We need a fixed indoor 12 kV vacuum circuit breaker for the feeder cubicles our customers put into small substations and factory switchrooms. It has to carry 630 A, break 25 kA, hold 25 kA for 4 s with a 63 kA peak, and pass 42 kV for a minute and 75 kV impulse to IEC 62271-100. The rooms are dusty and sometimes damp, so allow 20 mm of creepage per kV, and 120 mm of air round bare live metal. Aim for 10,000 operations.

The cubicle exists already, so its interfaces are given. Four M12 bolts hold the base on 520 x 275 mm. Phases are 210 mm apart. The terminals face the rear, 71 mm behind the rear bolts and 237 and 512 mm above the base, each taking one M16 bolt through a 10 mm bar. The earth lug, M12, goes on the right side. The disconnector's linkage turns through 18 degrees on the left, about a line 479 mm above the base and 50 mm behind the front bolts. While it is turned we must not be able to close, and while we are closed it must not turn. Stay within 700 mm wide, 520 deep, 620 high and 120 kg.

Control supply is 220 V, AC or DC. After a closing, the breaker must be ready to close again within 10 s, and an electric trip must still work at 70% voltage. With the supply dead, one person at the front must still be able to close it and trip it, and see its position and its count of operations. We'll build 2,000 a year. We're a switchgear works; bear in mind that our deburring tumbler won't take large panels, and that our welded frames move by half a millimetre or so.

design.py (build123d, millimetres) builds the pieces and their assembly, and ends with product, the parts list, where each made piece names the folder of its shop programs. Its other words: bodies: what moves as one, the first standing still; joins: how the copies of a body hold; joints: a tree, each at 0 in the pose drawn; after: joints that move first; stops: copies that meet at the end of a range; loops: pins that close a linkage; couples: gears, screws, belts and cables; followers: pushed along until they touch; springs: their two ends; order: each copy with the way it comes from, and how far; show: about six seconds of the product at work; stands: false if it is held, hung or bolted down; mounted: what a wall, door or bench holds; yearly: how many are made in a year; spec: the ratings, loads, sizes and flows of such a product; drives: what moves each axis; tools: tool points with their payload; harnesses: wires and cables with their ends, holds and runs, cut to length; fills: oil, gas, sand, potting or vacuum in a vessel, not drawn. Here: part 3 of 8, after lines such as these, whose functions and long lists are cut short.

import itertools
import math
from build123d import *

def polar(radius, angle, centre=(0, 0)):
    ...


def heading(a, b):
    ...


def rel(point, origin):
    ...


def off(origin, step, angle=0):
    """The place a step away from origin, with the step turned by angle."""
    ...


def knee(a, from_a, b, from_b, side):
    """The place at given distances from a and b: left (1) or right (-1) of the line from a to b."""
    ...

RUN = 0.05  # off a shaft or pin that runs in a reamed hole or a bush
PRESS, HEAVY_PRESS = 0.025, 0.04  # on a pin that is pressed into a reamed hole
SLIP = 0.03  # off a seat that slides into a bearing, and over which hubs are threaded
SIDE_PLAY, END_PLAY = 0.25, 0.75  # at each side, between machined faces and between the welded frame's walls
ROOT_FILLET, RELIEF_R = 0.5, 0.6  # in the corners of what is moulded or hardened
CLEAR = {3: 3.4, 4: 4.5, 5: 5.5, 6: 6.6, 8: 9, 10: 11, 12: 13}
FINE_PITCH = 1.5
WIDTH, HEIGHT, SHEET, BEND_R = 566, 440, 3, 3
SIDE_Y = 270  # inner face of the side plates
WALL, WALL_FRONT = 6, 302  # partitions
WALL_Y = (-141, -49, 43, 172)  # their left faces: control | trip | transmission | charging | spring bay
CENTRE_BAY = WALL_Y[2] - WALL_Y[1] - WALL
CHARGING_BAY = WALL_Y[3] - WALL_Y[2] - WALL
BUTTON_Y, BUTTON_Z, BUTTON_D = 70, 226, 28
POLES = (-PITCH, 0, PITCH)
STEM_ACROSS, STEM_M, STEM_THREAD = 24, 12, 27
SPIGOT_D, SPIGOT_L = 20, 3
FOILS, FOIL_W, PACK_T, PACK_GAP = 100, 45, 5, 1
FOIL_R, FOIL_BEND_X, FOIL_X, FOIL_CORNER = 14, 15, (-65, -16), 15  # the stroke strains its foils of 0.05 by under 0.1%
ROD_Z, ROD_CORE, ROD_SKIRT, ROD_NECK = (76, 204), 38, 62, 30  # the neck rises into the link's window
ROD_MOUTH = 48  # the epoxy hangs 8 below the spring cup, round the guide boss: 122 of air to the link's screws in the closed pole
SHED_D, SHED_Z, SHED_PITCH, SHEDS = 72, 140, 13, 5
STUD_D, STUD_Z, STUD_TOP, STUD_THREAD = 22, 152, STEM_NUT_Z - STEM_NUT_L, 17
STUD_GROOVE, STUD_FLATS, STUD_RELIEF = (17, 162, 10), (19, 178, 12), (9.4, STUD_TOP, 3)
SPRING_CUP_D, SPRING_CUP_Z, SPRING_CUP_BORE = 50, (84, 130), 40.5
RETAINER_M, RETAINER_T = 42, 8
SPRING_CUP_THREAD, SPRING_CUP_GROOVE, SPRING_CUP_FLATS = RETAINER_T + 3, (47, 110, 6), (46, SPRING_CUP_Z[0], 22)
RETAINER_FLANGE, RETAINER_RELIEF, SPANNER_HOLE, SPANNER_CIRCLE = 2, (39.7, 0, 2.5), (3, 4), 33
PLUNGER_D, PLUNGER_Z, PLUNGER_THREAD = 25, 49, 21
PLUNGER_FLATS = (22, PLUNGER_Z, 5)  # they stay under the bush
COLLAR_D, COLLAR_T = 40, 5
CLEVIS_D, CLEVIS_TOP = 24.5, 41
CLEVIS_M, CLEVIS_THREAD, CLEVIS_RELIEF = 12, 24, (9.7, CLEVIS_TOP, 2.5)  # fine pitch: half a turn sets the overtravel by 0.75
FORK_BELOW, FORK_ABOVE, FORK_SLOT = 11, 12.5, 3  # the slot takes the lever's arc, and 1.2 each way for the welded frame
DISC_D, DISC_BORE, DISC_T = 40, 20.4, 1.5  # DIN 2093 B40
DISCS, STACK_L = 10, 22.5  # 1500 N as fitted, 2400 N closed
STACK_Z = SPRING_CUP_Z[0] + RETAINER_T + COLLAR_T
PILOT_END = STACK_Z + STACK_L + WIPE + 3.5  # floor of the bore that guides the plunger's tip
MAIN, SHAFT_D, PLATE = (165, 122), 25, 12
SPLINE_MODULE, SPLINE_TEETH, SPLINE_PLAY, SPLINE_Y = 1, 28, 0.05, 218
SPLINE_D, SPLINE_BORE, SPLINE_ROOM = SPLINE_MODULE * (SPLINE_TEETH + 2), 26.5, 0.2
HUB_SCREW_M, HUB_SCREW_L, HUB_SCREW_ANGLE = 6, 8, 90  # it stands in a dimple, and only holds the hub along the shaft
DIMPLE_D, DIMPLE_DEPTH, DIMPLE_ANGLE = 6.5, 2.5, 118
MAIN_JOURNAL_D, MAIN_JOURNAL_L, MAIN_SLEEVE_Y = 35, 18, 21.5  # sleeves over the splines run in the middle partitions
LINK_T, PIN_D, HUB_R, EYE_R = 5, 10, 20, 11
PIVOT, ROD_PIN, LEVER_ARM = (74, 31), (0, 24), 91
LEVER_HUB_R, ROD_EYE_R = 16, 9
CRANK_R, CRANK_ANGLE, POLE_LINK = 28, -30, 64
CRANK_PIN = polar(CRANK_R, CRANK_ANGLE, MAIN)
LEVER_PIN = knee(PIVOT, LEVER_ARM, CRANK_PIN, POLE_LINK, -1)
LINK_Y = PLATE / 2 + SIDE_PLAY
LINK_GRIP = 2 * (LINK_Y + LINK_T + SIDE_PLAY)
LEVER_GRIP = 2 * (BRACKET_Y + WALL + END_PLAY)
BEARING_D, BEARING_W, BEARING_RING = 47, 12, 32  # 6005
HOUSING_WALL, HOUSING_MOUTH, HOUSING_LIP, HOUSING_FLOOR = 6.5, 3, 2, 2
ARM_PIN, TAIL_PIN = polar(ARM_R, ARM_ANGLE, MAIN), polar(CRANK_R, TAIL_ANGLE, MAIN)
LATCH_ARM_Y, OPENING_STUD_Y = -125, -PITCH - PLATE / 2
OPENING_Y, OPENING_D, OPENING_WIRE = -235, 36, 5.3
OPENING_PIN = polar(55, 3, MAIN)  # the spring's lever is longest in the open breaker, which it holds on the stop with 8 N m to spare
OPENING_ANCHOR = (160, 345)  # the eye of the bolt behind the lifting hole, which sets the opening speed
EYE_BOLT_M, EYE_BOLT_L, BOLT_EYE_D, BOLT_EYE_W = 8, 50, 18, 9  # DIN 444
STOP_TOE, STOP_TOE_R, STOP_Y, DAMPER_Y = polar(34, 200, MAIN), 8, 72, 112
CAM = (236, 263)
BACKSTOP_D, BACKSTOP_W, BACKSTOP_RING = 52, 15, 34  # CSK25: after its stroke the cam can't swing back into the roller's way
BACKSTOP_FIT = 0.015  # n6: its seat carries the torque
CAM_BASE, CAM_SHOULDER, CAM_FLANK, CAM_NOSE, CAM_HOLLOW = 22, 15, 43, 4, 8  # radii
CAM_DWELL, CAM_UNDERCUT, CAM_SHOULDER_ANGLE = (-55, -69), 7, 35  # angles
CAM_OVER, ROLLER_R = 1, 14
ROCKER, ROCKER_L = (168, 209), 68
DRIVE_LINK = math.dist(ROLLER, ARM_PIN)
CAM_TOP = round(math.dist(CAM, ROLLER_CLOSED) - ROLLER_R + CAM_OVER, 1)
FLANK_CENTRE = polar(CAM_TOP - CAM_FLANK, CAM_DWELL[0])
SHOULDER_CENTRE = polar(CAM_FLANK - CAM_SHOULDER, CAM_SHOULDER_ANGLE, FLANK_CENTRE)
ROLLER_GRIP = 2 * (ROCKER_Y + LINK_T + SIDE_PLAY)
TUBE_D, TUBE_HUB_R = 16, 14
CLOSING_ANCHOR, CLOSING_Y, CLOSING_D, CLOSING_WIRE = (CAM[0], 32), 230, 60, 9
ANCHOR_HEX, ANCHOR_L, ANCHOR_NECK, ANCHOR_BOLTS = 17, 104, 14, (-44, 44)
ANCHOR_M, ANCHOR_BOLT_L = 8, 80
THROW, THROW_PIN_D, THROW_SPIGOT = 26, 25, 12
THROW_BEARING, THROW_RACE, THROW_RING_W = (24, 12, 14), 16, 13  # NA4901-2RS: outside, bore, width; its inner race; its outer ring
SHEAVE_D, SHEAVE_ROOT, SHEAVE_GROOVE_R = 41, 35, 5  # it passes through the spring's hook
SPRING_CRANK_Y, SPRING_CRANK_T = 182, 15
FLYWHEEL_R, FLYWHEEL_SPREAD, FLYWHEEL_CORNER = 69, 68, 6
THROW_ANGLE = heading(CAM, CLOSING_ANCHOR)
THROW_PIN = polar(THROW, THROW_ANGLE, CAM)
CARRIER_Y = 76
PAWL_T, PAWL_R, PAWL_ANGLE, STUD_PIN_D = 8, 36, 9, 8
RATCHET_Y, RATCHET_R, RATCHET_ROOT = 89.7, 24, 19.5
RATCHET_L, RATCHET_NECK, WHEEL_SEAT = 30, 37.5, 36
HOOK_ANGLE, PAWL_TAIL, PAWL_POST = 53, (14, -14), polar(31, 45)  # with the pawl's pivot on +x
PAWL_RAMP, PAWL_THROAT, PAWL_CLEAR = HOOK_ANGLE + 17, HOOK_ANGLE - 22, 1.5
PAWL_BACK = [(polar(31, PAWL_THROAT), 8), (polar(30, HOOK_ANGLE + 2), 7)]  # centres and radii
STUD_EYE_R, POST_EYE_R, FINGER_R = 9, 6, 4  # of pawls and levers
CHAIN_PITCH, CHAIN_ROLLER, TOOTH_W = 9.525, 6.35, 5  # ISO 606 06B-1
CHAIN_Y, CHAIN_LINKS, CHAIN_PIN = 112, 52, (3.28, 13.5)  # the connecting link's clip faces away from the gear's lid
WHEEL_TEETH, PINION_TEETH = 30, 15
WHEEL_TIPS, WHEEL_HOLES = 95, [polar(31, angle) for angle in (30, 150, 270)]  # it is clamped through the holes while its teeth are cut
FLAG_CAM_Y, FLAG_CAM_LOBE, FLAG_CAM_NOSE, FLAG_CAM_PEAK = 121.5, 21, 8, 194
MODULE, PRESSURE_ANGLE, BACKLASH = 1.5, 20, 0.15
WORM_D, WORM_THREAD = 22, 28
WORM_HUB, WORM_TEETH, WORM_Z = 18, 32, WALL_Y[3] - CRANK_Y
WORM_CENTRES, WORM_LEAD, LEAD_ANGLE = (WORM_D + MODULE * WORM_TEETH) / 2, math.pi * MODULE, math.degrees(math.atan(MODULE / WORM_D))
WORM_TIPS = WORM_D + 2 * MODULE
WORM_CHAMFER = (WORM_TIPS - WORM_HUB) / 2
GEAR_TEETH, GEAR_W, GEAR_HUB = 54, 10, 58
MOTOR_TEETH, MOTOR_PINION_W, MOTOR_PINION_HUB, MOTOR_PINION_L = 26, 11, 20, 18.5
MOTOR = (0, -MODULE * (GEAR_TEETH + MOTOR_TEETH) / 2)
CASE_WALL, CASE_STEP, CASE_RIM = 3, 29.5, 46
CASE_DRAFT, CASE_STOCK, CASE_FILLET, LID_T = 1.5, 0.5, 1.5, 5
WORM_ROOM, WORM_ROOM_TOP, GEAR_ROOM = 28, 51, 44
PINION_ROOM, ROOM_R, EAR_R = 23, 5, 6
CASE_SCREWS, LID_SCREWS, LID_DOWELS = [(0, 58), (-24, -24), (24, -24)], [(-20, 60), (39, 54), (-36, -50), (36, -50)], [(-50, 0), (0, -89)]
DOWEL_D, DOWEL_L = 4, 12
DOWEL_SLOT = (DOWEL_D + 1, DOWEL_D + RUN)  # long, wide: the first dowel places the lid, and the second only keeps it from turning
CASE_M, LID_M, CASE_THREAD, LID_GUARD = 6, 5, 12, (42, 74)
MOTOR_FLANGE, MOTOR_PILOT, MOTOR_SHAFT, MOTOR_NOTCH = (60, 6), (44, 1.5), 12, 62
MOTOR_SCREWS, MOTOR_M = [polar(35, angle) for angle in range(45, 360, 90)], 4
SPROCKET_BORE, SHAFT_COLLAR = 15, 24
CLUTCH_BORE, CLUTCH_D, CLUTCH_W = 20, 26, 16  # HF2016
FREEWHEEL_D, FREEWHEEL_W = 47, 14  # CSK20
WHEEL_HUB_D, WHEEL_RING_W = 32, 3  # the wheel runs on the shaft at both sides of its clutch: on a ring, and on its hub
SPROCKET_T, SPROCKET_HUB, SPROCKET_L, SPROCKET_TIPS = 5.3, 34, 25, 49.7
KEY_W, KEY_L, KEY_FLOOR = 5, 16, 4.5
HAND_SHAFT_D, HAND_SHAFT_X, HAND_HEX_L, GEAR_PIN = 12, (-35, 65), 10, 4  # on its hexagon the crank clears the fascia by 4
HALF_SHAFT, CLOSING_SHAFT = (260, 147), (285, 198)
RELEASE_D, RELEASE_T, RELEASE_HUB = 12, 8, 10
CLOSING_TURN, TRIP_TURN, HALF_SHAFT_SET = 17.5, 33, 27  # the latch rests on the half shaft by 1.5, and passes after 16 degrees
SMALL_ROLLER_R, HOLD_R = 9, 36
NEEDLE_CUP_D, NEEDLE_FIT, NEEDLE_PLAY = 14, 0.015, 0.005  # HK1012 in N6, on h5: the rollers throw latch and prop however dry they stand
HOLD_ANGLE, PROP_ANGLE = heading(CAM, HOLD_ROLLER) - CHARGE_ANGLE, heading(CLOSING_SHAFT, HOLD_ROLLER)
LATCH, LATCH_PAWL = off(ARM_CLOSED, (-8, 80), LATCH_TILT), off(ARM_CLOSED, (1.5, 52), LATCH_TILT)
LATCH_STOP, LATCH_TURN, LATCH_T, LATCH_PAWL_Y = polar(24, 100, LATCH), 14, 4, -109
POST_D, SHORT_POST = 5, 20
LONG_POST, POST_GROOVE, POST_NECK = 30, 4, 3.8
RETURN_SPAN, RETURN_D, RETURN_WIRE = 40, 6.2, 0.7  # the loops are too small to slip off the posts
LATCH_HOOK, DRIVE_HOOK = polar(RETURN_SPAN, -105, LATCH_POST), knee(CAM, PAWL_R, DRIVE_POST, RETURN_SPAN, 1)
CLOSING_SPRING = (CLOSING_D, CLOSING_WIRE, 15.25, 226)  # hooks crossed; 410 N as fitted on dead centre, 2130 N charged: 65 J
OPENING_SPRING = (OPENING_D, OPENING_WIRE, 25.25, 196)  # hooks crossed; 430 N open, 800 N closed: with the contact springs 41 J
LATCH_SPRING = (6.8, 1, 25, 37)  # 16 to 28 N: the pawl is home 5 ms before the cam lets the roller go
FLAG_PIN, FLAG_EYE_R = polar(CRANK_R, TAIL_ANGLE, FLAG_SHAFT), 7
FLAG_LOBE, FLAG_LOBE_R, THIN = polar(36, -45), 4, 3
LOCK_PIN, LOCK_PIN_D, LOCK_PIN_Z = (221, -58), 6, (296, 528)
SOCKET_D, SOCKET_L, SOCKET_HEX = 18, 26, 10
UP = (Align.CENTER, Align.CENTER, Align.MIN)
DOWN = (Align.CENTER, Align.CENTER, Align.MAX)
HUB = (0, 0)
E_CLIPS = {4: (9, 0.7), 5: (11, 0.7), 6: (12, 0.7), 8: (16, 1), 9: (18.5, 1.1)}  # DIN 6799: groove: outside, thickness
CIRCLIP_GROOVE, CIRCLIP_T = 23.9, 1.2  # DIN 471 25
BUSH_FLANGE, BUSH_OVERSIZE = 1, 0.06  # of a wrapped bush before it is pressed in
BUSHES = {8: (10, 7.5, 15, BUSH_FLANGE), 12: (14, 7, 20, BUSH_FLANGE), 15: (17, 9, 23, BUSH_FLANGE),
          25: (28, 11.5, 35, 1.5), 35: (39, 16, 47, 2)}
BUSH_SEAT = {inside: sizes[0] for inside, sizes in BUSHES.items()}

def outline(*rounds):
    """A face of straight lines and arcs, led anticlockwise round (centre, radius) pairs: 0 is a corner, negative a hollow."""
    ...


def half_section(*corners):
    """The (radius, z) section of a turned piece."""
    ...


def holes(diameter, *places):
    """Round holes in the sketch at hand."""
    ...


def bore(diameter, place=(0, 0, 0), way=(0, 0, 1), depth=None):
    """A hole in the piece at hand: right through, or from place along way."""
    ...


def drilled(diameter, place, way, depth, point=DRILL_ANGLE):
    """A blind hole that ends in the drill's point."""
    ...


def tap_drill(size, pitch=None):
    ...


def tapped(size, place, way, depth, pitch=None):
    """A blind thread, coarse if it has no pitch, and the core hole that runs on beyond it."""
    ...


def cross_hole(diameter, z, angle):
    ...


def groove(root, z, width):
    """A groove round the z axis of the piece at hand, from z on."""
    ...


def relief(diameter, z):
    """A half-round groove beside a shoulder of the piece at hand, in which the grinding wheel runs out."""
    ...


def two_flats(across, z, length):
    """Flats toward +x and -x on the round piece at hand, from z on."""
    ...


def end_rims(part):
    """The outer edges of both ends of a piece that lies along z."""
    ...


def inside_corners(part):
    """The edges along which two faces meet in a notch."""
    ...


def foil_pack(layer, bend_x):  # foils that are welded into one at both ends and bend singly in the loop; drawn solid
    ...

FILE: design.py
def make_flexible_link():
    return foil_pack(1, FOIL_BEND_X)


def make_inner_flexible_link():
    return foil_pack(0, FOIL_BEND_X - PACK_GAP)


def stud_outside():
    with BuildPart() as stud:
        revolve(half_section((0, STUD_Z), (STUD_D / 2, STUD_Z), (STUD_D / 2, STUD_TOP), (0, STUD_TOP)), Axis.Z)
        fillet(stud.edges().filter_by(GeomType.CIRCLE).sort_by(Axis.Z)[0], 5)
        groove(*STUD_GROOVE)
        two_flats(*STUD_FLATS)  # the epoxy turns it by these
    return stud.part


def make_rod_stud():  # screwed by hand against the stem's nut, with thread locker; it carries no current
    with BuildPart() as stud:
        add(stud_outside())
        with Locations((0, 0, STUD_TOP)):
            Cylinder(STEM_M / 2, STUD_THREAD, align=UP)
        chamfer(stud.edges().sort_by(Axis.Z)[-1], 1.2)
        groove(*STUD_RELIEF)
    return stud.part


def spring_cup_outside():
    with BuildPart() as cup:
        revolve(half_section((0, SPRING_CUP_Z[0]), (SPRING_CUP_D / 2, SPRING_CUP_Z[0]),
                             (SPRING_CUP_D / 2, SPRING_CUP_Z[1]), (0, SPRING_CUP_Z[1])), Axis.Z)
        fillet(cup.edges().filter_by(GeomType.CIRCLE).sort_by(Axis.Z)[-1], 6)
        groove(*SPRING_CUP_GROOVE)
        two_flats(*SPRING_CUP_FLATS)  # they key it in the epoxy
    return cup.part


def make_spring_cup():
    with BuildPart() as cup:
        add(spring_cup_outside())
        for diameter, top in ((RETAINER_M, SPRING_CUP_Z[0] + SPRING_CUP_THREAD),
                              (SPRING_CUP_BORE, STACK_Z + STACK_L), (SPIGOT_D, PILOT_END)):
            bore(diameter, (0, 0, SPRING_CUP_Z[0]), depth=top - SPRING_CUP_Z[0])
    return cup.part


def make_insulating_rod():
    core, tip, sheds = ROD_CORE / 2, SHED_D / 2, []
    for k in range(SHEDS):
        z = SHED_Z + k * SHED_PITCH
        sheds += [((tip - 2, z), 2), ((core + 3.5, z + SHED_PITCH / 2), -3.5)]
    with BuildPart() as rod:
        with BuildSketch(Plane.XZ):
            add(outline(((0, SPRING_CUP_Z[0]), 0), ((ROD_MOUTH / 2, SPRING_CUP_Z[0]), 0),
                        ((ROD_MOUTH / 2 + 1.2, ROD_Z[0] + 1), 1), ((ROD_SKIRT / 2 - 2, ROD_Z[0] + 2), 2),
                        ((ROD_SKIRT / 2 + 2, SHED_Z - 4.5), -2), *sheds[:-1], ((ROD_NECK / 2 + 3.5, z + SHED_PITCH / 2), -3.5),
                        ((ROD_NECK / 2 - 1, ROD_Z[1] - 1), 1), ((0, ROD_Z[1]), 0)))
        revolve(axis=Axis.Z)
        add(stud_outside(), mode=Mode.SUBTRACT)
        add(spring_cup_outside(), mode=Mode.SUBTRACT)
    return rod.part


def make_spring_retainer():  # screwed home against its flange with thread locker, it sets the preload
    with BuildPart() as retainer:
        Cylinder(RETAINER_M / 2, RETAINER_T, align=UP)
        chamfer(retainer.edges().sort_by(Axis.Z)[-1], 1)
        Cylinder(SPRING_CUP_FLATS[0] / 2, RETAINER_FLANGE, align=DOWN)
        groove(*RETAINER_RELIEF)
        bore(PLUNGER_D)
        for way in (-1, 1):  # for a pin spanner
            drilled(SPANNER_HOLE[0], (way * SPANNER_CIRCLE / 2, 0, -RETAINER_FLANGE), (0, 0, 1), SPANNER_HOLE[1])
    return retainer.part


PLUNGER_STEPS = [(PLUNGER_D - RUN, PLUNGER_Z, STACK_Z - COLLAR_T),
                 (COLLAR_D, STACK_Z - COLLAR_T, STACK_Z), (SPIGOT_D - RUN, STACK_Z, STACK_Z + STACK_L + 2)]
PLUNGER_RELIEFS = [(PLUNGER_D - RUN, STACK_Z - COLLAR_T - RELIEF_R), (SPIGOT_D - RUN, STACK_Z + RELIEF_R)]


def make_plunger():
    with BuildPart() as plunger:
        add(stepped(*PLUNGER_STEPS))
        for diameter, z in PLUNGER_RELIEFS:
            relief(diameter, z)
        two_flats(*PLUNGER_FLATS)  # held by these while the lock nut is tightened, it doesn't twist the bellows
        tapped(CLEVIS_M, (0, 0, PLUNGER_Z), (0, 0, 1), PLUNGER_THREAD, FINE_PITCH)
    return plunger.part


def plain_clevis():
    with BuildPart() as clevis:
        add(stepped((CLEVIS_D, ROD_PIN[1] - FORK_BELOW, CLEVIS_TOP), (CLEVIS_M, CLEVIS_TOP, CLEVIS_TOP + CLEVIS_THREAD), edge=1))
        groove(*CLEVIS_RELIEF)
    return clevis.part


def make_clevis():
    with BuildPart() as clevis:
        add(plain_clevis())
        with Locations((0, 0, ROD_PIN[1] - FORK_BELOW)):
            Box(2 * CLEVIS_D, 2 * LINK_Y, FORK_BELOW + FORK_ABOVE, align=UP, mode=Mode.SUBTRACT)
        with BuildSketch(Plane.XZ):
            with Locations(ROD_PIN):
                SlotCenterToCenter(FORK_SLOT, PIN_D)  # takes up the lever's arc
        extrude(amount=CLEVIS_D, both=True, mode=Mode.SUBTRACT)
    return clevis.part


def make_contact_spring():  # ten standard discs, stacked alternately
    rise, inner, outer, land = STACK_L / DISCS, DISC_BORE / 2, DISC_D / 2, 0.6
    with BuildPart() as stack:
        for k in range(DISCS):
            z, way = ((k + 1) * rise, -1) if k % 2 else (k * rise, 1)
            corners = ((outer - land, 0), (outer, 0), (outer, DISC_T), (inner + land, rise), (inner, rise), (inner, rise - DISC_T))
            revolve(half_section(*[(r, z + way * h) for r, h in corners]), Axis.Z)
    return stack.part


def tube(outside, inside, length):
    with BuildPart() as sleeve:
        Cylinder(outside / 2, length, align=UP)
        bore(inside)
    return sleeve.part


# Main shaft and linkage: a shaft's z is the breaker's -y

CROSS_PIN, CROSS_PIN_ANGLE, CAM_PIN_ANGLE = 6, 90, -20
MAIN_HUBS = [*POLES, LATCH_ARM_Y + PLATE / 2, STOP_Y, DAMPER_Y, *[way * (MAIN_SLEEVE_Y + PLATE / 2) for way in (-1, 1)]]
MAIN_SEAT = SIDE_Y - HOUSING_MOUTH  # outer face of its bearings
CAM_SEATS = (WALL_Y[1] + WALL + HOUSING_MOUTH, WALL_Y[3] - HOUSING_MOUTH)
CAM_HUBS = [(0, CROSS_PIN_ANGLE), (CARRIER_Y + PLATE / 2, CAM_PIN_ANGLE),
            (FLAG_CAM_Y + PLATE / 2, CAM_PIN_ANGLE), (SPRING_CRANK_Y + SPRING_CRANK_T / 2, THROW_ANGLE + 90)]
PIN_HEAD, PIN_RIM, PIN_END = 2.5, 2, 2.5
LOW_HEAD = 1.2  # of the long axles, which float under the flywheel's wings
ROD_STUD_D, CLIP_PLAY, ROOT_R = 6, 0.05, 3.5
MAIN_GROOVES, CAM_GROOVES = ([(CIRCLIP_GROOVE, -y, way * (CIRCLIP_T + 0.1)) for y, way in zip(seats, (1, -1))]
                             for seats in ((-MAIN_SEAT, BEARING_W - MAIN_SEAT), CAM_SEATS))  # the left bearing alone places the main shaft
GROOVES = {5: 4, 6: 5, 8: 6, 10: 8, 12: 9}  # pin: groove for DIN 6799


def round_roots(sketch, radius):
    """Rounds the inside corners of the outline of the sketch at hand."""
    face = sketch.face()
    roots = [corner for corner in face.outer_wire().vertices()
             if sum(face.is_inside(polar(0.1, angle + 1, tuple(corner))) for angle in range(0, 360, 10)) > 19]
    if roots:
        fillet(roots, radius)


def plate(thickness, rounds, *bores, pin=None, roots=None):
    """A flat piece from its outline and (diameter, place) holes. pin: (diameter, angle) through its hub; roots: its inside radius."""
    with BuildPart() as piece:
        with BuildSketch() as sketch:
            add(outline(*rounds))
            if roots:
                round_roots(sketch, roots)
            for diameter, place in bores:
                holes(diameter, place)
        extrude(amount=thickness)
        if pin:
            cross_hole(pin[0], thickness / 2, pin[1])
    return piece.part


def stepped(*steps, edge=0.5):
    """A turned piece along z from (diameter, from, to) steps."""
    with BuildPart() as piece:
        for diameter, start, end in steps:
            with Locations((0, 0, (start + end) / 2)):
                Cylinder(diameter / 2, abs(end - start))
        chamfer(end_rims(piece.part), edge)
    return piece.part


def clip_seat(diameter, z, way=1):
    """Root, start and width of the groove for a clip."""
    return GROOVES[diameter], z, way * (E_CLIPS[GROOVES[diameter]][1] + CLIP_PLAY)


def clip_groove(diameter, z, way=1):
    groove(*clip_seat(diameter, z, way))


def clip_end(diameter):
    return E_CLIPS[GROOVES[diameter]][1] + PIN_END


def headed_pin(diameter, grip, head=PIN_HEAD):
    with BuildPart() as pin:
        add(stepped((diameter + 2 * PIN_RIM, -head, 0), (diameter - RUN, 0, grip + clip_end(diameter))))
        clip_groove(diameter, grip)
    return pin.part


def pressed_stud(diameter, seat, grip, play=RUN):
    """A pin that is pressed into a lever below z = 0, and has a groove for a clip above."""
    with BuildPart() as stud:
        add(stepped((diameter + PRESS, -seat, 0), (diameter - play, 0, grip + clip_end(diameter))))
        clip_groove(diameter, grip)
    return stud.part


def hook_neck(root, z, wire):
    """Root, start and width of the groove for a spring's hook."""
    return root, z - wire / 2 - 0.5, wire + 1


def spring_stud(diameter, seat, reach, wire):
    """A pressed pin with a shoulder, and a neck for a spring's hook."""
    with BuildPart() as stud:
        add(stepped((diameter + HEAVY_PRESS, -seat, 0), (diameter + math.ceil(wire) + 3, 0, reach + wire / 2 + 4)))
        groove(*hook_neck(diameter, reach, wire))
    return stud.part


def link(length, thickness=LINK_T, hole=PIN_D, eye=EYE_R):
    return plate(thickness, [(HUB, eye), ((length, 0), eye)], (hole, HUB), (hole, (length, 0)))


def shaft_steps(left, *steps):
    """The (diameter, from, to) along z of a shaft that begins at left and runs through (diameter, to y) steps."""
    return [(diameter, -start, -end) for start, (diameter, end) in zip([left, *[y for _, y in steps]], steps)]


MAIN_STEPS = shaft_steps(-SIDE_Y, (SHAFT_D - SLIP, BEARING_W - MAIN_SEAT), (SHAFT_D - RUN, -SPLINE_Y), (SPLINE_D, SPLINE_Y),
                         (SHAFT_D - RUN, MAIN_SEAT - BEARING_W), (SHAFT_D, SIDE_Y))
CAM_STEPS = shaft_steps(CAM_SEATS[0] - HOUSING_MOUTH, (SHAFT_D - SLIP, CAM_SEATS[0] + BEARING_W),
                        (SHAFT_D - RUN, CAM_SEATS[1] - BACKSTOP_W),
                        (SHAFT_D + BACKSTOP_FIT, CAM_SEATS[1]), (SHAFT_D, SPRING_CRANK_Y + SPRING_CRANK_T))


def grooved_shaft(steps, grooves):
    with BuildPart() as shaft:
        add(stepped(*steps))
        for sizes in grooves:
            groove(*sizes)
    return shaft.part


def make_main_shaft():
    with BuildPart() as shaft:
        add(grooved_shaft(MAIN_STEPS, MAIN_GROOVES))
        with BuildSketch():
            Circle(SPLINE_D)
            add(gear_outline(SPLINE_TEETH, module=SPLINE_MODULE, backlash=SPLINE_PLAY), mode=Mode.SUBTRACT)
        extrude(amount=SPLINE_Y, both=True, mode=Mode.SUBTRACT)
        for y in MAIN_HUBS:
            drilled(DIMPLE_D, (*polar(SPLINE_D / 2, HUB_SCREW_ANGLE), -y), (*polar(-1, HUB_SCREW_ANGLE), 0), DIMPLE_DEPTH, DIMPLE_ANGLE)
    return shaft.part


def spline_hole():
    with BuildSketch() as hole:
        Circle(SPLINE_BORE / 2)
        add(gear_outline(SPLINE_TEETH, module=SPLINE_MODULE, backlash=0, room=SPLINE_ROOM))
    return hole.sketch


def splined(blank):
    """A hub for the main shaft: broached, and tapped for its set screw."""
    hole = spline_hole()
    with BuildPart() as hub:
        add(blank)
        extrude(hole, blank.bounding_box().max.Z, (0, 0, 1), mode=Mode.SUBTRACT)
        bore(HUB_SCREW_M, (0, 0, PLATE / 2), (*polar(1, HUB_SCREW_ANGLE), 0), 2 * HUB_R)
    return hub.part


JOURNAL_SLEEVE = [(2 * HUB_R, 0, PLATE), (MAIN_JOURNAL_D - RUN, PLATE, PLATE + MAIN_JOURNAL_L)]


def make_journal_sleeve():
    return splined(stepped(*JOURNAL_SLEEVE))


def main_arm(rounds, *bores):
    return splined(plate(PLATE, rounds, *bores))


def make_pole_crank():
    pin = rel(CRANK_PIN, MAIN)
    return main_arm([(HUB, HUB_R), (pin, EYE_R)], (PIN_D, pin))


def two_eyed_crank(second):
    pin, arm = rel(CRANK_PIN, MAIN), rel(second, MAIN)
    return main_arm([(HUB, HUB_R), (pin, EYE_R), (arm, EYE_R)], (PIN_D, pin), (PIN_D, arm))


def make_drive_crank():  # of the middle pole, with an eye for the drive links
    return two_eyed_crank(ARM_PIN)


def make_opening_crank():  # of the left pole, with an eye for the opening spring
    return two_eyed_crank(OPENING_PIN)


def make_shaft_arm():  # carries the latch roller and works the flags
    arm, tail = rel(ARM_PIN, MAIN), rel(TAIL_PIN, MAIN)
    return main_arm([(HUB, HUB_R), (arm, EYE_R), (HUB, HUB_R), (tail, FLAG_EYE_R)], (PIN_D, arm), (ROD_STUD_D, tail))


def make_stop_arm():
    return main_arm([(HUB, HUB_R), (rel(STOP_TOE, MAIN), STOP_TOE_R)])


def make_pole_lever():
    rod, far = rel(ROD_PIN, PIVOT), rel(LEVER_PIN, PIVOT)
    return plate(PLATE, [(rod, ROD_EYE_R), (HUB, LEVER_HUB_R), (far, EYE_R)], (PIN_D, rod), (PIN_D, HUB), (PIN_D, far))


def make_pole_link():
    return link(POLE_LINK)


def make_drive_link():
    return link(DRIVE_LINK)


def make_link_pin():
    return headed_pin(PIN_D, LINK_GRIP)


def make_lever_pin():
    return headed_pin(PIN_D, LEVER_GRIP)


ROLLER_RACE = (PIN_D - NEEDLE_PLAY, ROLLER_GRIP / 2 - LINK_Y, ROLLER_GRIP / 2 + LINK_Y)


def make_roller_pin():  # the cam roller's needles run on its middle
    with BuildPart() as pin:
        add(headed_pin(PIN_D, ROLLER_GRIP))
        with Locations((0, 0, ROLLER_GRIP / 2)):
            Cylinder(ROLLER_RACE[0] / 2, 2 * LINK_Y)
    return pin.part


SHORT_GRIP, LONG_GRIP = (bay + 2 * (WALL + END_PLAY) for bay in (CENTRE_BAY, CHARGING_BAY))
ROLLER_STUD = (PIN_D, PLATE, PLATE + 2 * SIDE_PLAY, NEEDLE_PLAY)
PAWL_STUD, FLAG_STUD = (STUD_PIN_D, PLATE, PAWL_T + 2 * SIDE_PLAY), (ROD_STUD_D, RELEASE_T, THIN + 2 * SIDE_PLAY)
OPENING_STUD = (PIN_D, PLATE, OPENING_STUD_Y - OPENING_Y, OPENING_WIRE)


def make_short_axle():
    return headed_pin(PIN_D, SHORT_GRIP)


def make_long_axle():
    return headed_pin(PIN_D, LONG_GRIP, LOW_HEAD)


def make_short_tube():
    return tube(TUBE_D, PIN_D, CENTRE_BAY - 2 * END_PLAY)


def make_long_tube():
    return tube(TUBE_D, PIN_D, CHARGING_BAY - 2 * END_PLAY)


def make_rocker_plate():
    return plate(LINK_T, [(HUB, TUBE_HUB_R), ((ROCKER_L, 0), EYE_R)], (TUBE_D, HUB), (PIN_D, (ROCKER_L, 0)))


def roller(radius):
    """A ring that runs on a needle bearing."""
    with BuildPart() as wheel:
        add(stepped((2 * radius, 0, PLATE)))
        bore(NEEDLE_CUP_D - NEEDLE_FIT)
    return wheel.part


def make_cam_roller():  # it carries 2.7 kN, and its needles 6.9 kN at rest
    return roller(ROLLER_R)


def make_latch_roller():
    return roller(SMALL_ROLLER_R)


def make_roller_stud():
    return pressed_stud(*ROLLER_STUD)


def make_opening_stud():
    return spring_stud(*OPENING_STUD)


def coil_spring(sizes, length):
    outside, wire = sizes[:2]
    return tube(outside, outside - 2 * wire, length)


def hooked_spring(sizes, length, twist=0):
    """A tension spring, drawn as far as the middle of the wire in its hooks. twist: the angle between the two."""
    outside, wire = sizes[:2]
    mean = outside - wire
    with BuildPart() as coil:
        with Locations((0, 0, mean - wire)):
            add(coil_spring(sizes, length - 2 * (mean - wire)))
        for end in (Pos(), Pos(Z=length) * Rot(180, 0, twist)):
            with Locations(end * Location((0, 0, mean / 2), (90, 0, 0))):
                Torus(mean / 2, wire / 2)
            with Locations(end * Pos((mean - wire / 4) / 2, 0, (mean + wire) / 2)):
                Cylinder(wire / 3, mean, align=UP)
        Box(2 * outside, 2 * outside, length, align=UP, mode=Mode.INTERSECT)
    return coil.part


def hooks(wire, *necks):
    """How far a spring's hooks reach beyond the axes of their pins."""
    return [(neck + wire) / 2 for neck in necks]


HOOK_INSIDE_R = OPENING_D / 2 - OPENING_WIRE
HOOK_SAG = HOOK_INSIDE_R - math.sqrt(HOOK_INSIDE_R**2 - (BOLT_EYE_W / 2) ** 2)  # across the bolt's eye
OPENING_HOOKS, CLOSING_HOOKS = hooks(OPENING_WIRE, PIN_D, 2 * HOOK_SAG - EYE_BOLT_M), hooks(CLOSING_WIRE, SHEAVE_ROOT, ANCHOR_NECK)
RETURN_HOOKS, LATCH_HOOKS = (hooks(wire, POST_NECK, POST_NECK) for wire in (RETURN_WIRE, LATCH_SPRING[1]))

def make_opening_spring():
    return hooked_spring(OPENING_SPRING, math.dist(OPENING_PIN, OPENING_ANCHOR) + sum(OPENING_HOOKS), twist=90)


# Cam shaft and charging: the shaft turns anticlockwise


def make_cam_shaft():
    with BuildPart() as shaft:
        add(grooved_shaft(CAM_STEPS, CAM_GROOVES))
        for y, angle in CAM_HUBS:
            cross_hole(CROSS_PIN, -y, angle)
    return shaft.part


def make_closing_cam():
    dwell_to = CAM_DWELL[1]
    hollow = polar(CAM_BASE + CAM_HOLLOW + 0.2, dwell_to - CAM_UNDERCUT)
    return plate(PLATE, [(HUB, CAM_BASE), (hollow, -CAM_HOLLOW), (polar(CAM_TOP - CAM_NOSE, dwell_to), CAM_NOSE),
                         (HUB, CAM_TOP), (FLANK_CENTRE, CAM_FLANK), (SHOULDER_CENTRE, CAM_SHOULDER)],
                 (SHAFT_D, HUB), pin=(CROSS_PIN, CROSS_PIN_ANGLE))


def make_pawl_carrier():
    hold, pivot, hook = polar(HOLD_R, HOLD_ANGLE), polar(PAWL_R, PAWL_ANGLE), rel(DRIVE_HOOK, CAM)
    return plate(PLATE, [(HUB, HUB_R), (pivot, STUD_EYE_R), (hold, SMALL_ROLLER_R), (hook, POST_EYE_R)],
                 (SHAFT_D, HUB), (PIN_D, hold), (STUD_PIN_D, pivot), (POST_D, hook), pin=(CROSS_PIN, CAM_HUBS[1][1]))


def make_pawl_stud():
    return pressed_stud(*PAWL_STUD)


def make_drive_pawl():  # drawn about the cam shaft; the ratchet's tooth pulls its hook
    pivot, clear = (PAWL_R, 0), RATCHET_R + PAWL_CLEAR
    tip = off(HUB, (RATCHET_ROOT + 0.1 + ROOT_FILLET, ROOT_FILLET), HOOK_ANGLE)
    hook = [(polar(RATCHET_ROOT + PAWL_CLEAR, PAWL_RAMP), 0), (tip, ROOT_FILLET),
            (polar(clear, HOOK_ANGLE), 0), (polar(clear + 0.5, PAWL_THROAT), 0)]
    return plate(PAWL_T, [(pivot, STUD_EYE_R), (off(pivot, PAWL_TAIL), FINGER_R), *PAWL_BACK, *hook],
                 (STUD_PIN_D, pivot), (POST_D, PAWL_POST), roots=1.6)


RATCHET_DISC = RATCHET_Y + RATCHET_L - CARRIER_Y - PLATE - SIDE_PLAY - PAWL_T  # where the disc with the tooth begins


def make_ratchet_hub():  # one tooth, with its face on +x
    seat = RATCHET_Y + RATCHET_L - CHAIN_Y + TOOTH_W / 2
    with BuildPart() as hub:
        add(stepped((WHEEL_SEAT - RUN, 0, seat), (RATCHET_NECK, seat, RATCHET_DISC), (2 * RATCHET_R, RATCHET_DISC, RATCHET_L)))
        bore(BUSH_SEAT[SHAFT_D])
        fillet(inside_corners(hub.part).sort_by(Axis.Z)[-1], ROOT_FILLET)
        with BuildSketch():
            with Locations((RATCHET_ROOT, 0)):
                RectangleRounded(RATCHET_R, RATCHET_R, ROOT_FILLET, align=Align.MIN)
        extrude(amount=RATCHET_L, mode=Mode.SUBTRACT)
    return hub.part


def pitch_radius(teeth):
    return CHAIN_PITCH / 2 / math.sin(math.pi / teeth)


def tooth_gap(teeth, tips):
    """The gap on +x between two teeth to ISO 606."""
    centre, seat, flank, spread = (pitch_radius(teeth), 0), 0.505 * CHAIN_ROLLER, 0.12 * CHAIN_ROLLER * (teeth + 2), 70 - 45 / teeth
    flank_centre = polar(seat + flank, 180 - spread, centre)
    start, tip = polar(seat, 180 - spread, centre), knee(HUB, tips / 2 + 0.3, flank_centre, flank, -1)
    middle = polar(flank, (heading(flank_centre, start) + heading(flank_centre, tip)) / 2, flank_centre)
    with BuildSketch() as gap:
        with BuildLine():
            ThreePointArc(start, middle, tip)
            Polyline(tip, (tips / 2 + CHAIN_ROLLER + 1, tip[1]), (tips / 2 + CHAIN_ROLLER + 1, 0))
            mirror(about=Plane.XZ)
            ThreePointArc(start, polar(seat, 180, centre), (start[0], -start[1]))
        make_face()
    return gap.sketch


def sprocket_blank(tips, wide):
    root, narrow = (tips - CHAIN_PITCH) / 2, wide / 2 - 0.13 * CHAIN_PITCH
    with BuildPart() as disc:
        revolve(half_section((0, -wide / 2), (root, -wide / 2), (tips / 2, -narrow), (tips / 2, narrow), (root, wide / 2), (0, wide / 2)),
                Axis.Z)
    return disc.part


def toothed_disc(teeth, tips, wide):
    gap = tooth_gap(teeth, tips)
    with BuildPart() as disc:
        add(sprocket_blank(tips, wide))
        with BuildSketch():
            with PolarLocations(0, teeth):
                add(gap)
        extrude(amount=wide, both=True, mode=Mode.SUBTRACT)
    return disc.part


def make_chain_wheel():
    with BuildPart() as wheel:
        add(toothed_disc(WHEEL_TEETH, WHEEL_TIPS, TOOTH_W))
        bore(WHEEL_SEAT)
        for place in WHEEL_HOLES:
            bore(CLEAR[6], (*place, 0))
    return wheel.part


def make_flag_cam():
    return plate(PLATE, [(HUB, HUB_R), (polar(FLAG_CAM_LOBE, 90 - FLAG_CAM_PEAK), FLAG_CAM_NOSE)],
                 (SHAFT_D, HUB), pin=(CROSS_PIN, CAM_HUBS[2][1]))


def make_spring_crank():  # its two wings are the flywheel that tames the stroke and carries the cam through the contact springs
    rounds = []
    for wing in (THROW_ANGLE, THROW_ANGLE + 180):
        first, last = ((polar(FLYWHEEL_R - FLYWHEEL_CORNER, wing + way * FLYWHEEL_SPREAD), FLYWHEEL_CORNER) for way in (-1, 1))
        rounds += [first, (HUB, FLYWHEEL_R), last,
                   *[(off(HUB, (way * CROSS_PIN, HUB_R + FLYWHEEL_CORNER), wing), -FLYWHEEL_CORNER) for way in (1, -1)]]
    return plate(SPRING_CRANK_T, rounds, (SHAFT_D, HUB), (THROW_SPIGOT, rel(THROW_PIN, CAM)), pin=(CROSS_PIN, CAM_HUBS[3][1]))


THROW_SEAT, THROW_WASHER_T = CLOSING_Y - THROW_BEARING[2] / 2 - SPRING_CRANK_Y - SPRING_CRANK_T, 2.5
THROW_GRIP = THROW_SEAT + THROW_BEARING[2] + THROW_WASHER_T + CLIP_PLAY
THROW_JOURNAL = (THROW_BEARING[1] + NEEDLE_FIT, THROW_SEAT, THROW_GRIP + clip_end(THROW_BEARING[1]))


def make_throw_pin():  # its spigot places it in the crank, under z = 0, and its shoulder is welded all round
    with BuildPart() as pin:
        add(stepped((THROW_SPIGOT - RUN, -SPRING_CRANK_T, 0), (THROW_PIN_D, 0, THROW_SEAT), THROW_JOURNAL))
        relief(THROW_JOURNAL[0], THROW_SEAT + RELIEF_R)
        clip_groove(THROW_BEARING[1], THROW_GRIP)
    return pin.part


def make_spring_sheave():  # the spring's hook lies still in its groove, while the throw pin turns in its needle bearing
    with BuildPart() as sheave:
        add(stepped((SHEAVE_D, -THROW_RING_W / 2, THROW_RING_W / 2)))
        Torus(SHEAVE_ROOT / 2 + SHEAVE_GROOVE_R, SHEAVE_GROOVE_R, mode=Mode.SUBTRACT)
        bore(THROW_BEARING[0] - NEEDLE_FIT)
    return sheave.part


def make_anchor_bar():
    with BuildPart() as bar:
        hexagon(ANCHOR_HEX, -ANCHOR_L / 2, ANCHOR_L / 2)
        Torus(ANCHOR_NECK / 2 + SHEAVE_GROOVE_R, SHEAVE_GROOVE_R, mode=Mode.SUBTRACT)
        for z in ANCHOR_BOLTS:
            cross_hole(ANCHOR_M, z, 90)
    return bar.part


def make_closing_spring():
    return hooked_spring(CLOSING_SPRING, math.dist(THROW_PIN, CLOSING_ANCHOR) + sum(CLOSING_HOOKS), twist=90)


# Charging gear, packed with grease.
# The motor turns the sprocket's shaft through a freewheel, the hand crank through a worm and a roller clutch.
# The worm locks itself, so that the crank can't kick back. A turn of the chain wheel takes 8 s, or 64 turns of the crank

CASE_HUB_Z = BUSHES[SPROCKET_BORE][1] - BUSH_FLANGE
WORM_BOSS, WORM_END = WORM_ROOM + BUSHES[HAND_SHAFT_D][1] - BUSH_FLANGE, WORM_ROOM - BUSH_FLANGE - 2 * RUN
SHOULDERS = (CASE_HUB_Z + BUSH_FLANGE + SIDE_PLAY, CASE_RIM - BUSH_FLANGE - SIDE_PLAY)
WHEEL_Z, FREEWHEEL_Z, MOTOR_Z, SPROCKET_Z = SHOULDERS[0], SHOULDERS[1] - FREEWHEEL_W, CASE_RIM + LID_T, WALL_Y[3] - CHAIN_Y
CLUTCH_Z = WHEEL_Z + WHEEL_RING_W
SPROCKET_STEPS = [(SPROCKET_BORE - RUN, 1, WHEEL_Z), (CLUTCH_BORE, WHEEL_Z, CLUTCH_Z + CLUTCH_W + SIDE_PLAY),
                  (SHAFT_COLLAR - SLIP, CLUTCH_Z + CLUTCH_W + SIDE_PLAY, FREEWHEEL_Z),
                  (CLUTCH_BORE + PRESS, FREEWHEEL_Z, SHOULDERS[1]),
                  (SPROCKET_BORE - RUN, SHOULDERS[1], SPROCKET_Z + SPROCKET_L - SPROCKET_T / 2)]
SPROCKET_RELIEFS = [(diameter, end - RELIEF_R) for diameter, _, end in SPROCKET_STEPS[:2]]
SPROCKET_RELIEFS += [(diameter, start + RELIEF_R) for diameter, start, _ in SPROCKET_STEPS[3:]]
KEY_SEAT = Plane((KEY_FLOOR, 0, SPROCKET_Z + (SPROCKET_L - SPROCKET_T) / 2), x_dir=(0, 0, 1), z_dir=(1, 0, 0))
WORM_PIN_Z, PINION_PIN_Z = (WORM_THREAD / 2 + WORM_END) / 2, (MOTOR_PINION_W + MOTOR_PINION_L) / 2
PINION = (MOTOR_TEETH, MOTOR_PINION_W, MOTOR_PINION_HUB, MOTOR_PINION_L, MOTOR_SHAFT)
FREEWHEEL_GEAR = (GEAR_TEETH, GEAR_W, GEAR_HUB, FREEWHEEL_W, FREEWHEEL_D - HEAVY_PRESS)
WHEEL_HUB_L = FREEWHEEL_Z - SIDE_PLAY - WHEEL_Z - CLUTCH_W
WHEEL_LEAD = WORM_TEETH * WORM_LEAD / math.sin(math.radians(LEAD_ANGLE))
THRUST_FACE = BUSHES[HAND_SHAFT_D][2]
THRUST_FLOOR = WORM_Z - THRUST_FACE / 2 - 1
# holes that are cored from the open side: place, diameter, from, to
CASE_CORES = [(HUB, BUSH_SEAT[SPROCKET_BORE] - 2 * CASE_STOCK, CASE_HUB_Z + CASE_STOCK, -CASE_FILLET),
              *[(place, tap_drill(LID_M) - CASE_STOCK, CASE_RIM + CASE_STOCK, CASE_RIM - CASE_THREAD - CASE_STOCK) for place in LID_SCREWS],
              *[(place, EAR_R + 1.5, top, CASE_THREAD + 2 * CASE_WALL)
                for place, top in zip(CASE_SCREWS, (CASE_RIM + CASE_STOCK, CASE_STEP, CASE_STEP))]]


def worm_room(grow):
    half = WORM_ROOM - CASE_STOCK
    return outline((HUB, half + grow), *[((way * (half - ROOM_R), WORM_ROOM_TOP - ROOM_R), ROOM_R + grow) for way in (1, -1)])


def gear_room(grow):
    front, rear = (((way * WORM_ROOM, WORM_ROOM_TOP - CASE_WALL), ROOM_R + grow) for way in (1, -1))
    return outline((MOTOR, PINION_ROOM + grow), (HUB, GEAR_ROOM + grow), front, rear, (HUB, GEAR_ROOM + grow))


def drafted(face, top, bottom, radius=None):
    """A body that narrows from its outline at the top, with a radius round the bottom."""
    with BuildPart() as body:
        extrude(Plane.XY.offset(top) * face, top - bottom, (0, 0, -1), taper=CASE_DRAFT)
        if radius:
            fillet(body.faces().sort_by(Axis.Z)[0].edges(), radius)
    return body.part


def core_pin(place, diameter, root, tip):
    with BuildPart() as pin:
        with Locations(Plane((*place, root), z_dir=(0, 0, tip - root))):
            Cone(diameter / 2, diameter / 2 - abs(tip - root) * math.tan(math.radians(2 * CASE_DRAFT)), abs(tip - root), align=UP)
        fillet(pin.edges().filter_by(GeomType.CIRCLE).sort_by(SortBy.RADIUS)[0], 0.8)
    return pin.part


def gear_case_casting():
    rim, step, back = CASE_RIM + CASE_STOCK, CASE_STEP - CASE_WALL, -CASE_STOCK
    ears = [*[(place, rim, rim - CASE_THREAD, CASE_FILLET) for place in LID_SCREWS],
            *[(place, rim, rim + LID_T - DOWEL_L, CASE_FILLET) for place in LID_DOWELS],
            *[(place, top, back, None) for place, top in zip(CASE_SCREWS, (rim, CASE_STEP, CASE_STEP))]]
    with BuildSketch() as bearings:
        with Locations((0, WORM_CENTRES)):
            RectangleRounded(2 * WORM_BOSS, THRUST_FACE + 2 * CASE_WALL, CASE_WALL)
    with BuildPart() as casting:
        add(drafted(gear_room(CASE_WALL), rim, step, CASE_FILLET))
        add(drafted(worm_room(CASE_WALL), CASE_STEP, back))
        add(drafted(bearings.face(), CASE_STEP, THRUST_FLOOR, CASE_FILLET))
        add([drafted(outline((place, EAR_R), (polar(2 * EAR_R, heading(place, HUB), place), EAR_R + 1)), *levels)
             for place, *levels in ears])
        fillet(inside_corners(casting.part), 1)
        add(drafted(gear_room(0), rim, CASE_STEP, CASE_FILLET), mode=Mode.SUBTRACT)
        add(drafted(worm_room(0), CASE_STEP, CASE_WALL, CASE_FILLET), mode=Mode.SUBTRACT)
        with BuildSketch(Plane.XY.offset(CASE_WALL)):
            Circle(BUSHES[SPROCKET_BORE][2] / 2 + 1)
        extrude(amount=CASE_HUB_Z + CASE_STOCK - CASE_WALL, taper=2 * CASE_DRAFT)
        fillet(casting.edges(Select.LAST).sort_by(Axis.Z)[0], CASE_FILLET)
        add([core_pin(*pin) for pin in CASE_CORES + [(place, tap_drill(CASE_M) - CASE_STOCK, back, CASE_THREAD + CASE_WALL)
                                                     for place in CASE_SCREWS]], mode=Mode.SUBTRACT)
    return casting.part


def make_gear_case():
    with BuildPart() as case:
        add(gear_case_casting())
        Box(HEIGHT, HEIGHT, CASE_RIM, align=UP, mode=Mode.INTERSECT)
        bore(WORM_ROOM, (0, 0, CASE_HUB_Z), depth=CASE_WALL)
        with BuildSketch(Plane.XY.offset(THRUST_FLOOR)):  # thrust faces for the worm's bushes
            with Locations(*[(way * (WORM_ROOM - ROOM_R), WORM_CENTRES) for way in (-1, 1)]):
                SlotCenterToCenter(THRUST_FACE, 2 * ROOM_R, rotation=90)
        extrude(amount=CASE_RIM, mode=Mode.SUBTRACT)
        bore(BUSH_SEAT[HAND_SHAFT_D], (0, WORM_CENTRES, WORM_Z), (1, 0, 0))
        with Locations(*CASE_SCREWS):
            tapped(CASE_M, (0, 0, 0), (0, 0, 1), CASE_THREAD)
        with BuildSketch():
            for size, places in ((LID_M, LID_SCREWS), (DOWEL_D, LID_DOWELS), (BUSH_SEAT[SPROCKET_BORE], [HUB])):
                with Locations(*places):
                    Circle(size / 2)
        extrude(amount=CASE_RIM, mode=Mode.SUBTRACT)
    return case.part


def gear_lid_blank():  # its upper corner keeps a finger in the crank's opening off the chain
    corner, rim = MOTOR_FLANGE[0] / 2 - EAR_R, GEAR_ROOM + CASE_WALL
    rounds = [(place, EAR_R)
              for place in ((-corner, LID_DOWELS[1][1]), (corner, LID_DOWELS[1][1]), (LID_GUARD[0], LID_SCREWS[-1][1]), LID_GUARD,
                            (-WORM_ROOM, LID_SCREWS[0][1]), (-rim - EAR_R / 2, WORM_CENTRES / 2), (-rim - EAR_R / 2, -WORM_CENTRES / 2))]
    return plate(LID_T, rounds, (MOTOR_PILOT[0] + 0.2, MOTOR), *[(CLEAR[LID_M], screw) for screw in LID_SCREWS])


def dowel_slot():  # points at the other dowel
    with BuildSketch() as slot:
        with Locations(LID_DOWELS[1]):
            SlotOverall(*DOWEL_SLOT, rotation=heading(*LID_DOWELS))
    return slot.sketch


def make_gear_lid():  # carries the motor
    with BuildPart() as lid:
        add(gear_lid_blank())
        with BuildSketch():
            for size, places in ((BUSH_SEAT[SPROCKET_BORE], [HUB]), (DOWEL_D, LID_DOWELS[:1]),
                                 (MOTOR_M, [off(MOTOR, screw) for screw in MOTOR_SCREWS])):
                with Locations(*places):
                    Circle(size / 2)
            add(dowel_slot())
        extrude(amount=LID_T, mode=Mode.SUBTRACT)
    return lid.part


def gear_outline(teeth, helix=0, module=MODULE, backlash=BACKLASH, room=0):
    """Involute teeth, the first on +x. room: what a splined hole has more at roots and tips."""
    pitch = module * teeth / 2 / math.cos(math.radians(helix))
    base, root, tip = pitch * math.cos(math.radians(PRESSURE_ANGLE)), pitch - 1.25 * module + room, pitch + module - 0.02 + room

    def half_tooth(radius):
        here, there = math.acos(min(base / radius, 1)), math.radians(PRESSURE_ANGLE)
        return 90 / teeth + math.degrees(math.tan(there) - there - math.tan(here) + here - backlash / 2 / pitch)

    edges = []
    for k in range(teeth):
        rising, falling, following = ([polar(radius, (k + step) * 360 / teeth + way * half_tooth(radius))
                                       for radius in (root + 0.25 * module, pitch, tip)] for step, way in ((0, -1), (0, 1), (1, -1)))
        edges += [Edge.make_three_point_arc(*rising), Edge.make_line(rising[2], falling[2]), Edge.make_three_point_arc(*falling[::-1]),
                  Edge.make_three_point_arc(falling[0], polar(root, (k + 0.5) * 360 / teeth), following[0])]
    return Face(Wire(edges))


def gear_blank(teeth, wide, hub, length, hole):
    with BuildPart() as blank:
        Cylinder(MODULE * (teeth + 2) / 2, wide, align=UP)
        Cylinder(hub / 2, length, align=UP)
        chamfer(blank.edges().filter_by(GeomType.CIRCLE).sort_by(Axis.Z)[-1], 0.5)
        fillet(inside_corners(blank.part), ROOT_FILLET)
        bore(hole)
    return blank.part


def spur_gear(teeth, wide, *sizes):
    with BuildPart() as gear:
        add(gear_blank(teeth, wide, *sizes))
        with BuildSketch():
            Circle(MODULE * teeth)
            add(gear_outline(teeth), mode=Mode.SUBTRACT)
        extrude(amount=wide, mode=Mode.SUBTRACT)
    return gear.part


def make_motor_pinion():
    with BuildPart() as pinion:
        add(spur_gear(*PINION))
        cross_hole(GEAR_PIN, PINION_PIN_Z, 0)
    return pinion.part


def make_freewheel_gear():
    return spur_gear(*FREEWHEEL_GEAR)


def wheel_hub():
    """Adds hub and bores to the worm wheel at hand. The hub stops the clutch, and runs on the shaft's collar."""
    with Locations((0, 0, CLUTCH_W / 2)):
        Cylinder(WHEEL_HUB_D / 2, WHEEL_HUB_L, align=UP)
    bore(SHAFT_COLLAR)
    bore(CLUTCH_D - HEAVY_PRESS, (0, 0, -CLUTCH_W / 2), depth=WHEEL_RING_W + CLUTCH_W)


def make_worm_wheel():  # left-handed
    twist = 180 * CLUTCH_W / WHEEL_LEAD
    with BuildPart() as wheel:
        loft([Location((0, 0, way * CLUTCH_W / 2), -way * twist) * gear_outline(WORM_TEETH, LEAD_ANGLE) for way in (-1, 1)], ruled=True)
        wheel_hub()
    return wheel.part


def make_wheel_ring():  # pressing it in halves its play, which is in the bore since the clutch needs the shaft at full size
    return tube(CLUTCH_D + PRESS, CLUTCH_BORE + 2 * RUN, WHEEL_RING_W)


def worm_blank():  # chamfered down to the hubs, so that the thread ends blunt
    with BuildPart() as blank:
        add(stepped((WORM_HUB, -WORM_END, WORM_END)))
        add(stepped((WORM_TIPS, -WORM_THREAD / 2, WORM_THREAD / 2), edge=WORM_CHAMFER))
        bore(HAND_SHAFT_D)
    return blank.part


def worm_gap(radius):
    return WORM_LEAD / 2 + 2 * (radius - WORM_D / 2) * math.tan(math.radians(PRESSURE_ANGLE))


def make_worm():  # one start, left-handed, so that the crank charges clockwise
    root, over = WORM_D / 2 - 1.25 * MODULE, WORM_D / 2 + 1.25 * MODULE
    with BuildPart() as turn:
        with BuildLine() as path:
            Helix(WORM_LEAD, WORM_LEAD, WORM_D / 2, lefthand=True)
        sweep(half_section(*[(radius, way * worm_gap(radius) / 2) for radius, way in ((root, -1), (over, -1), (over, 1), (root, 1))]),
              path.line, is_frenet=True)
    with BuildPart() as worm:
        add(worm_blank(), rotation=(0, 0, 90))
        for k in range(-4, 4):
            add(Pos(Z=k * WORM_LEAD) * turn.part, mode=Mode.SUBTRACT)
        cross_hole(GEAR_PIN, WORM_PIN_Z, 90)
    return worm.part


def make_hand_shaft():
    start, end = HAND_SHAFT_X
    with BuildPart() as shaft:
        add(stepped((HAND_SHAFT_D - RUN, start, end)))
        with BuildSketch(Plane.XY.offset(end)):  # for the crank's socket
            Circle(HAND_SHAFT_D)
            RegularPolygon(SOCKET_HEX / 2, 6, major_radius=False, mode=Mode.SUBTRACT)
        extrude(amount=-HAND_HEX_L, mode=Mode.SUBTRACT)
        cross_hole(GEAR_PIN, WORM_PIN_Z, 90)
    return shaft.part


def make_sprocket_shaft():
    with BuildPart() as shaft:
        add(stepped(*SPROCKET_STEPS))
        with BuildSketch(KEY_SEAT):
            SlotOverall(KEY_L, KEY_W)
        extrude(amount=KEY_W, mode=Mode.SUBTRACT)
        for diameter, z in SPROCKET_RELIEFS:
            relief(diameter, z)
    return shaft.part


# Releases: buttons and coils turn both shafts anticlockwise

RELEASE_PIN, TRIP_PIN_ANGLE, CLOSING_PIN_ANGLE, LOCK_ARM_PIN_ANGLE = 4, 135, 20, 70
LATCH_PLATES_Y = (LATCH_PAWL_Y - SIDE_PLAY, LATCH_PAWL_Y + PAWL_T + SIDE_PLAY + LATCH_T)  # their right faces
LATCH_GRIP = PAWL_T + 2 * LATCH_T + 4 * SIDE_PLAY
LATCH_NOTCH = [way * (LATCH_GRIP / 2 + 2 * END_PLAY + 1) - LATCH_PAWL_Y - PAWL_T / 2 for way in (-1, 1)]
NOTCH_ANGLE = heading(HALF_SHAFT, LATCH) - HALF_SHAFT_SET
# closing lever, blocking arm, lock arm
CLOSING_HUBS = [(BUTTON_Y, CLOSING_PIN_ANGLE), (LOCK_PIN[1], CLOSING_PIN_ANGLE), (0, LOCK_ARM_PIN_ANGLE)]
CLIP_OFF = BUSH_FLANGE + END_PLAY
HALF_SHAFT_CLIPS = (WALL_Y[0] - CLIP_OFF, WALL_Y[1] + WALL + CLIP_OFF)
# the closing shaft has both clips at its left bush, and no groove where the prop's blow bends it
CLOSING_SHAFT_CLIPS = (WALL_Y[1] - BUSH_FLANGE - SIDE_PLAY, WALL_Y[1] + WALL + SIDE_PLAY)


def clipped_shaft(diameter, left, right, clips, play=RUN):
    with BuildPart() as shaft:
        add(stepped((diameter - play, -left, -right)))
        for y, way in zip(clips, (1, -1)):
            clip_groove(diameter, -y, way)
    return shaft.part


def make_half_shaft():
    left, right = HALF_SHAFT_CLIPS
    with BuildPart() as shaft:
        add(clipped_shaft(RELEASE_D, left - clip_end(RELEASE_D), right + clip_end(RELEASE_D), HALF_SHAFT_CLIPS))
        with Locations(Location((0, 0, LATCH_NOTCH[0]), (0, 0, NOTCH_ANGLE))):
            # lets the latch by
            Box(RELEASE_D, 2 * RELEASE_D, LATCH_NOTCH[1] - LATCH_NOTCH[0], align=(Align.MIN, Align.CENTER, Align.MIN), mode=Mode.SUBTRACT)
        cross_hole(RELEASE_PIN, BUTTON_Y, TRIP_PIN_ANGLE)
    return shaft.part


def make_closing_shaft():
    with BuildPart() as shaft:
        add(clipped_shaft(RELEASE_D, LOCK_PIN[1] - RELEASE_T / 2 - 1, BUTTON_Y + RELEASE_T / 2 + 1, CLOSING_SHAFT_CLIPS))
        for y, angle in CLOSING_HUBS:
            cross_hole(RELEASE_PIN, -y, angle)
    return shaft.part
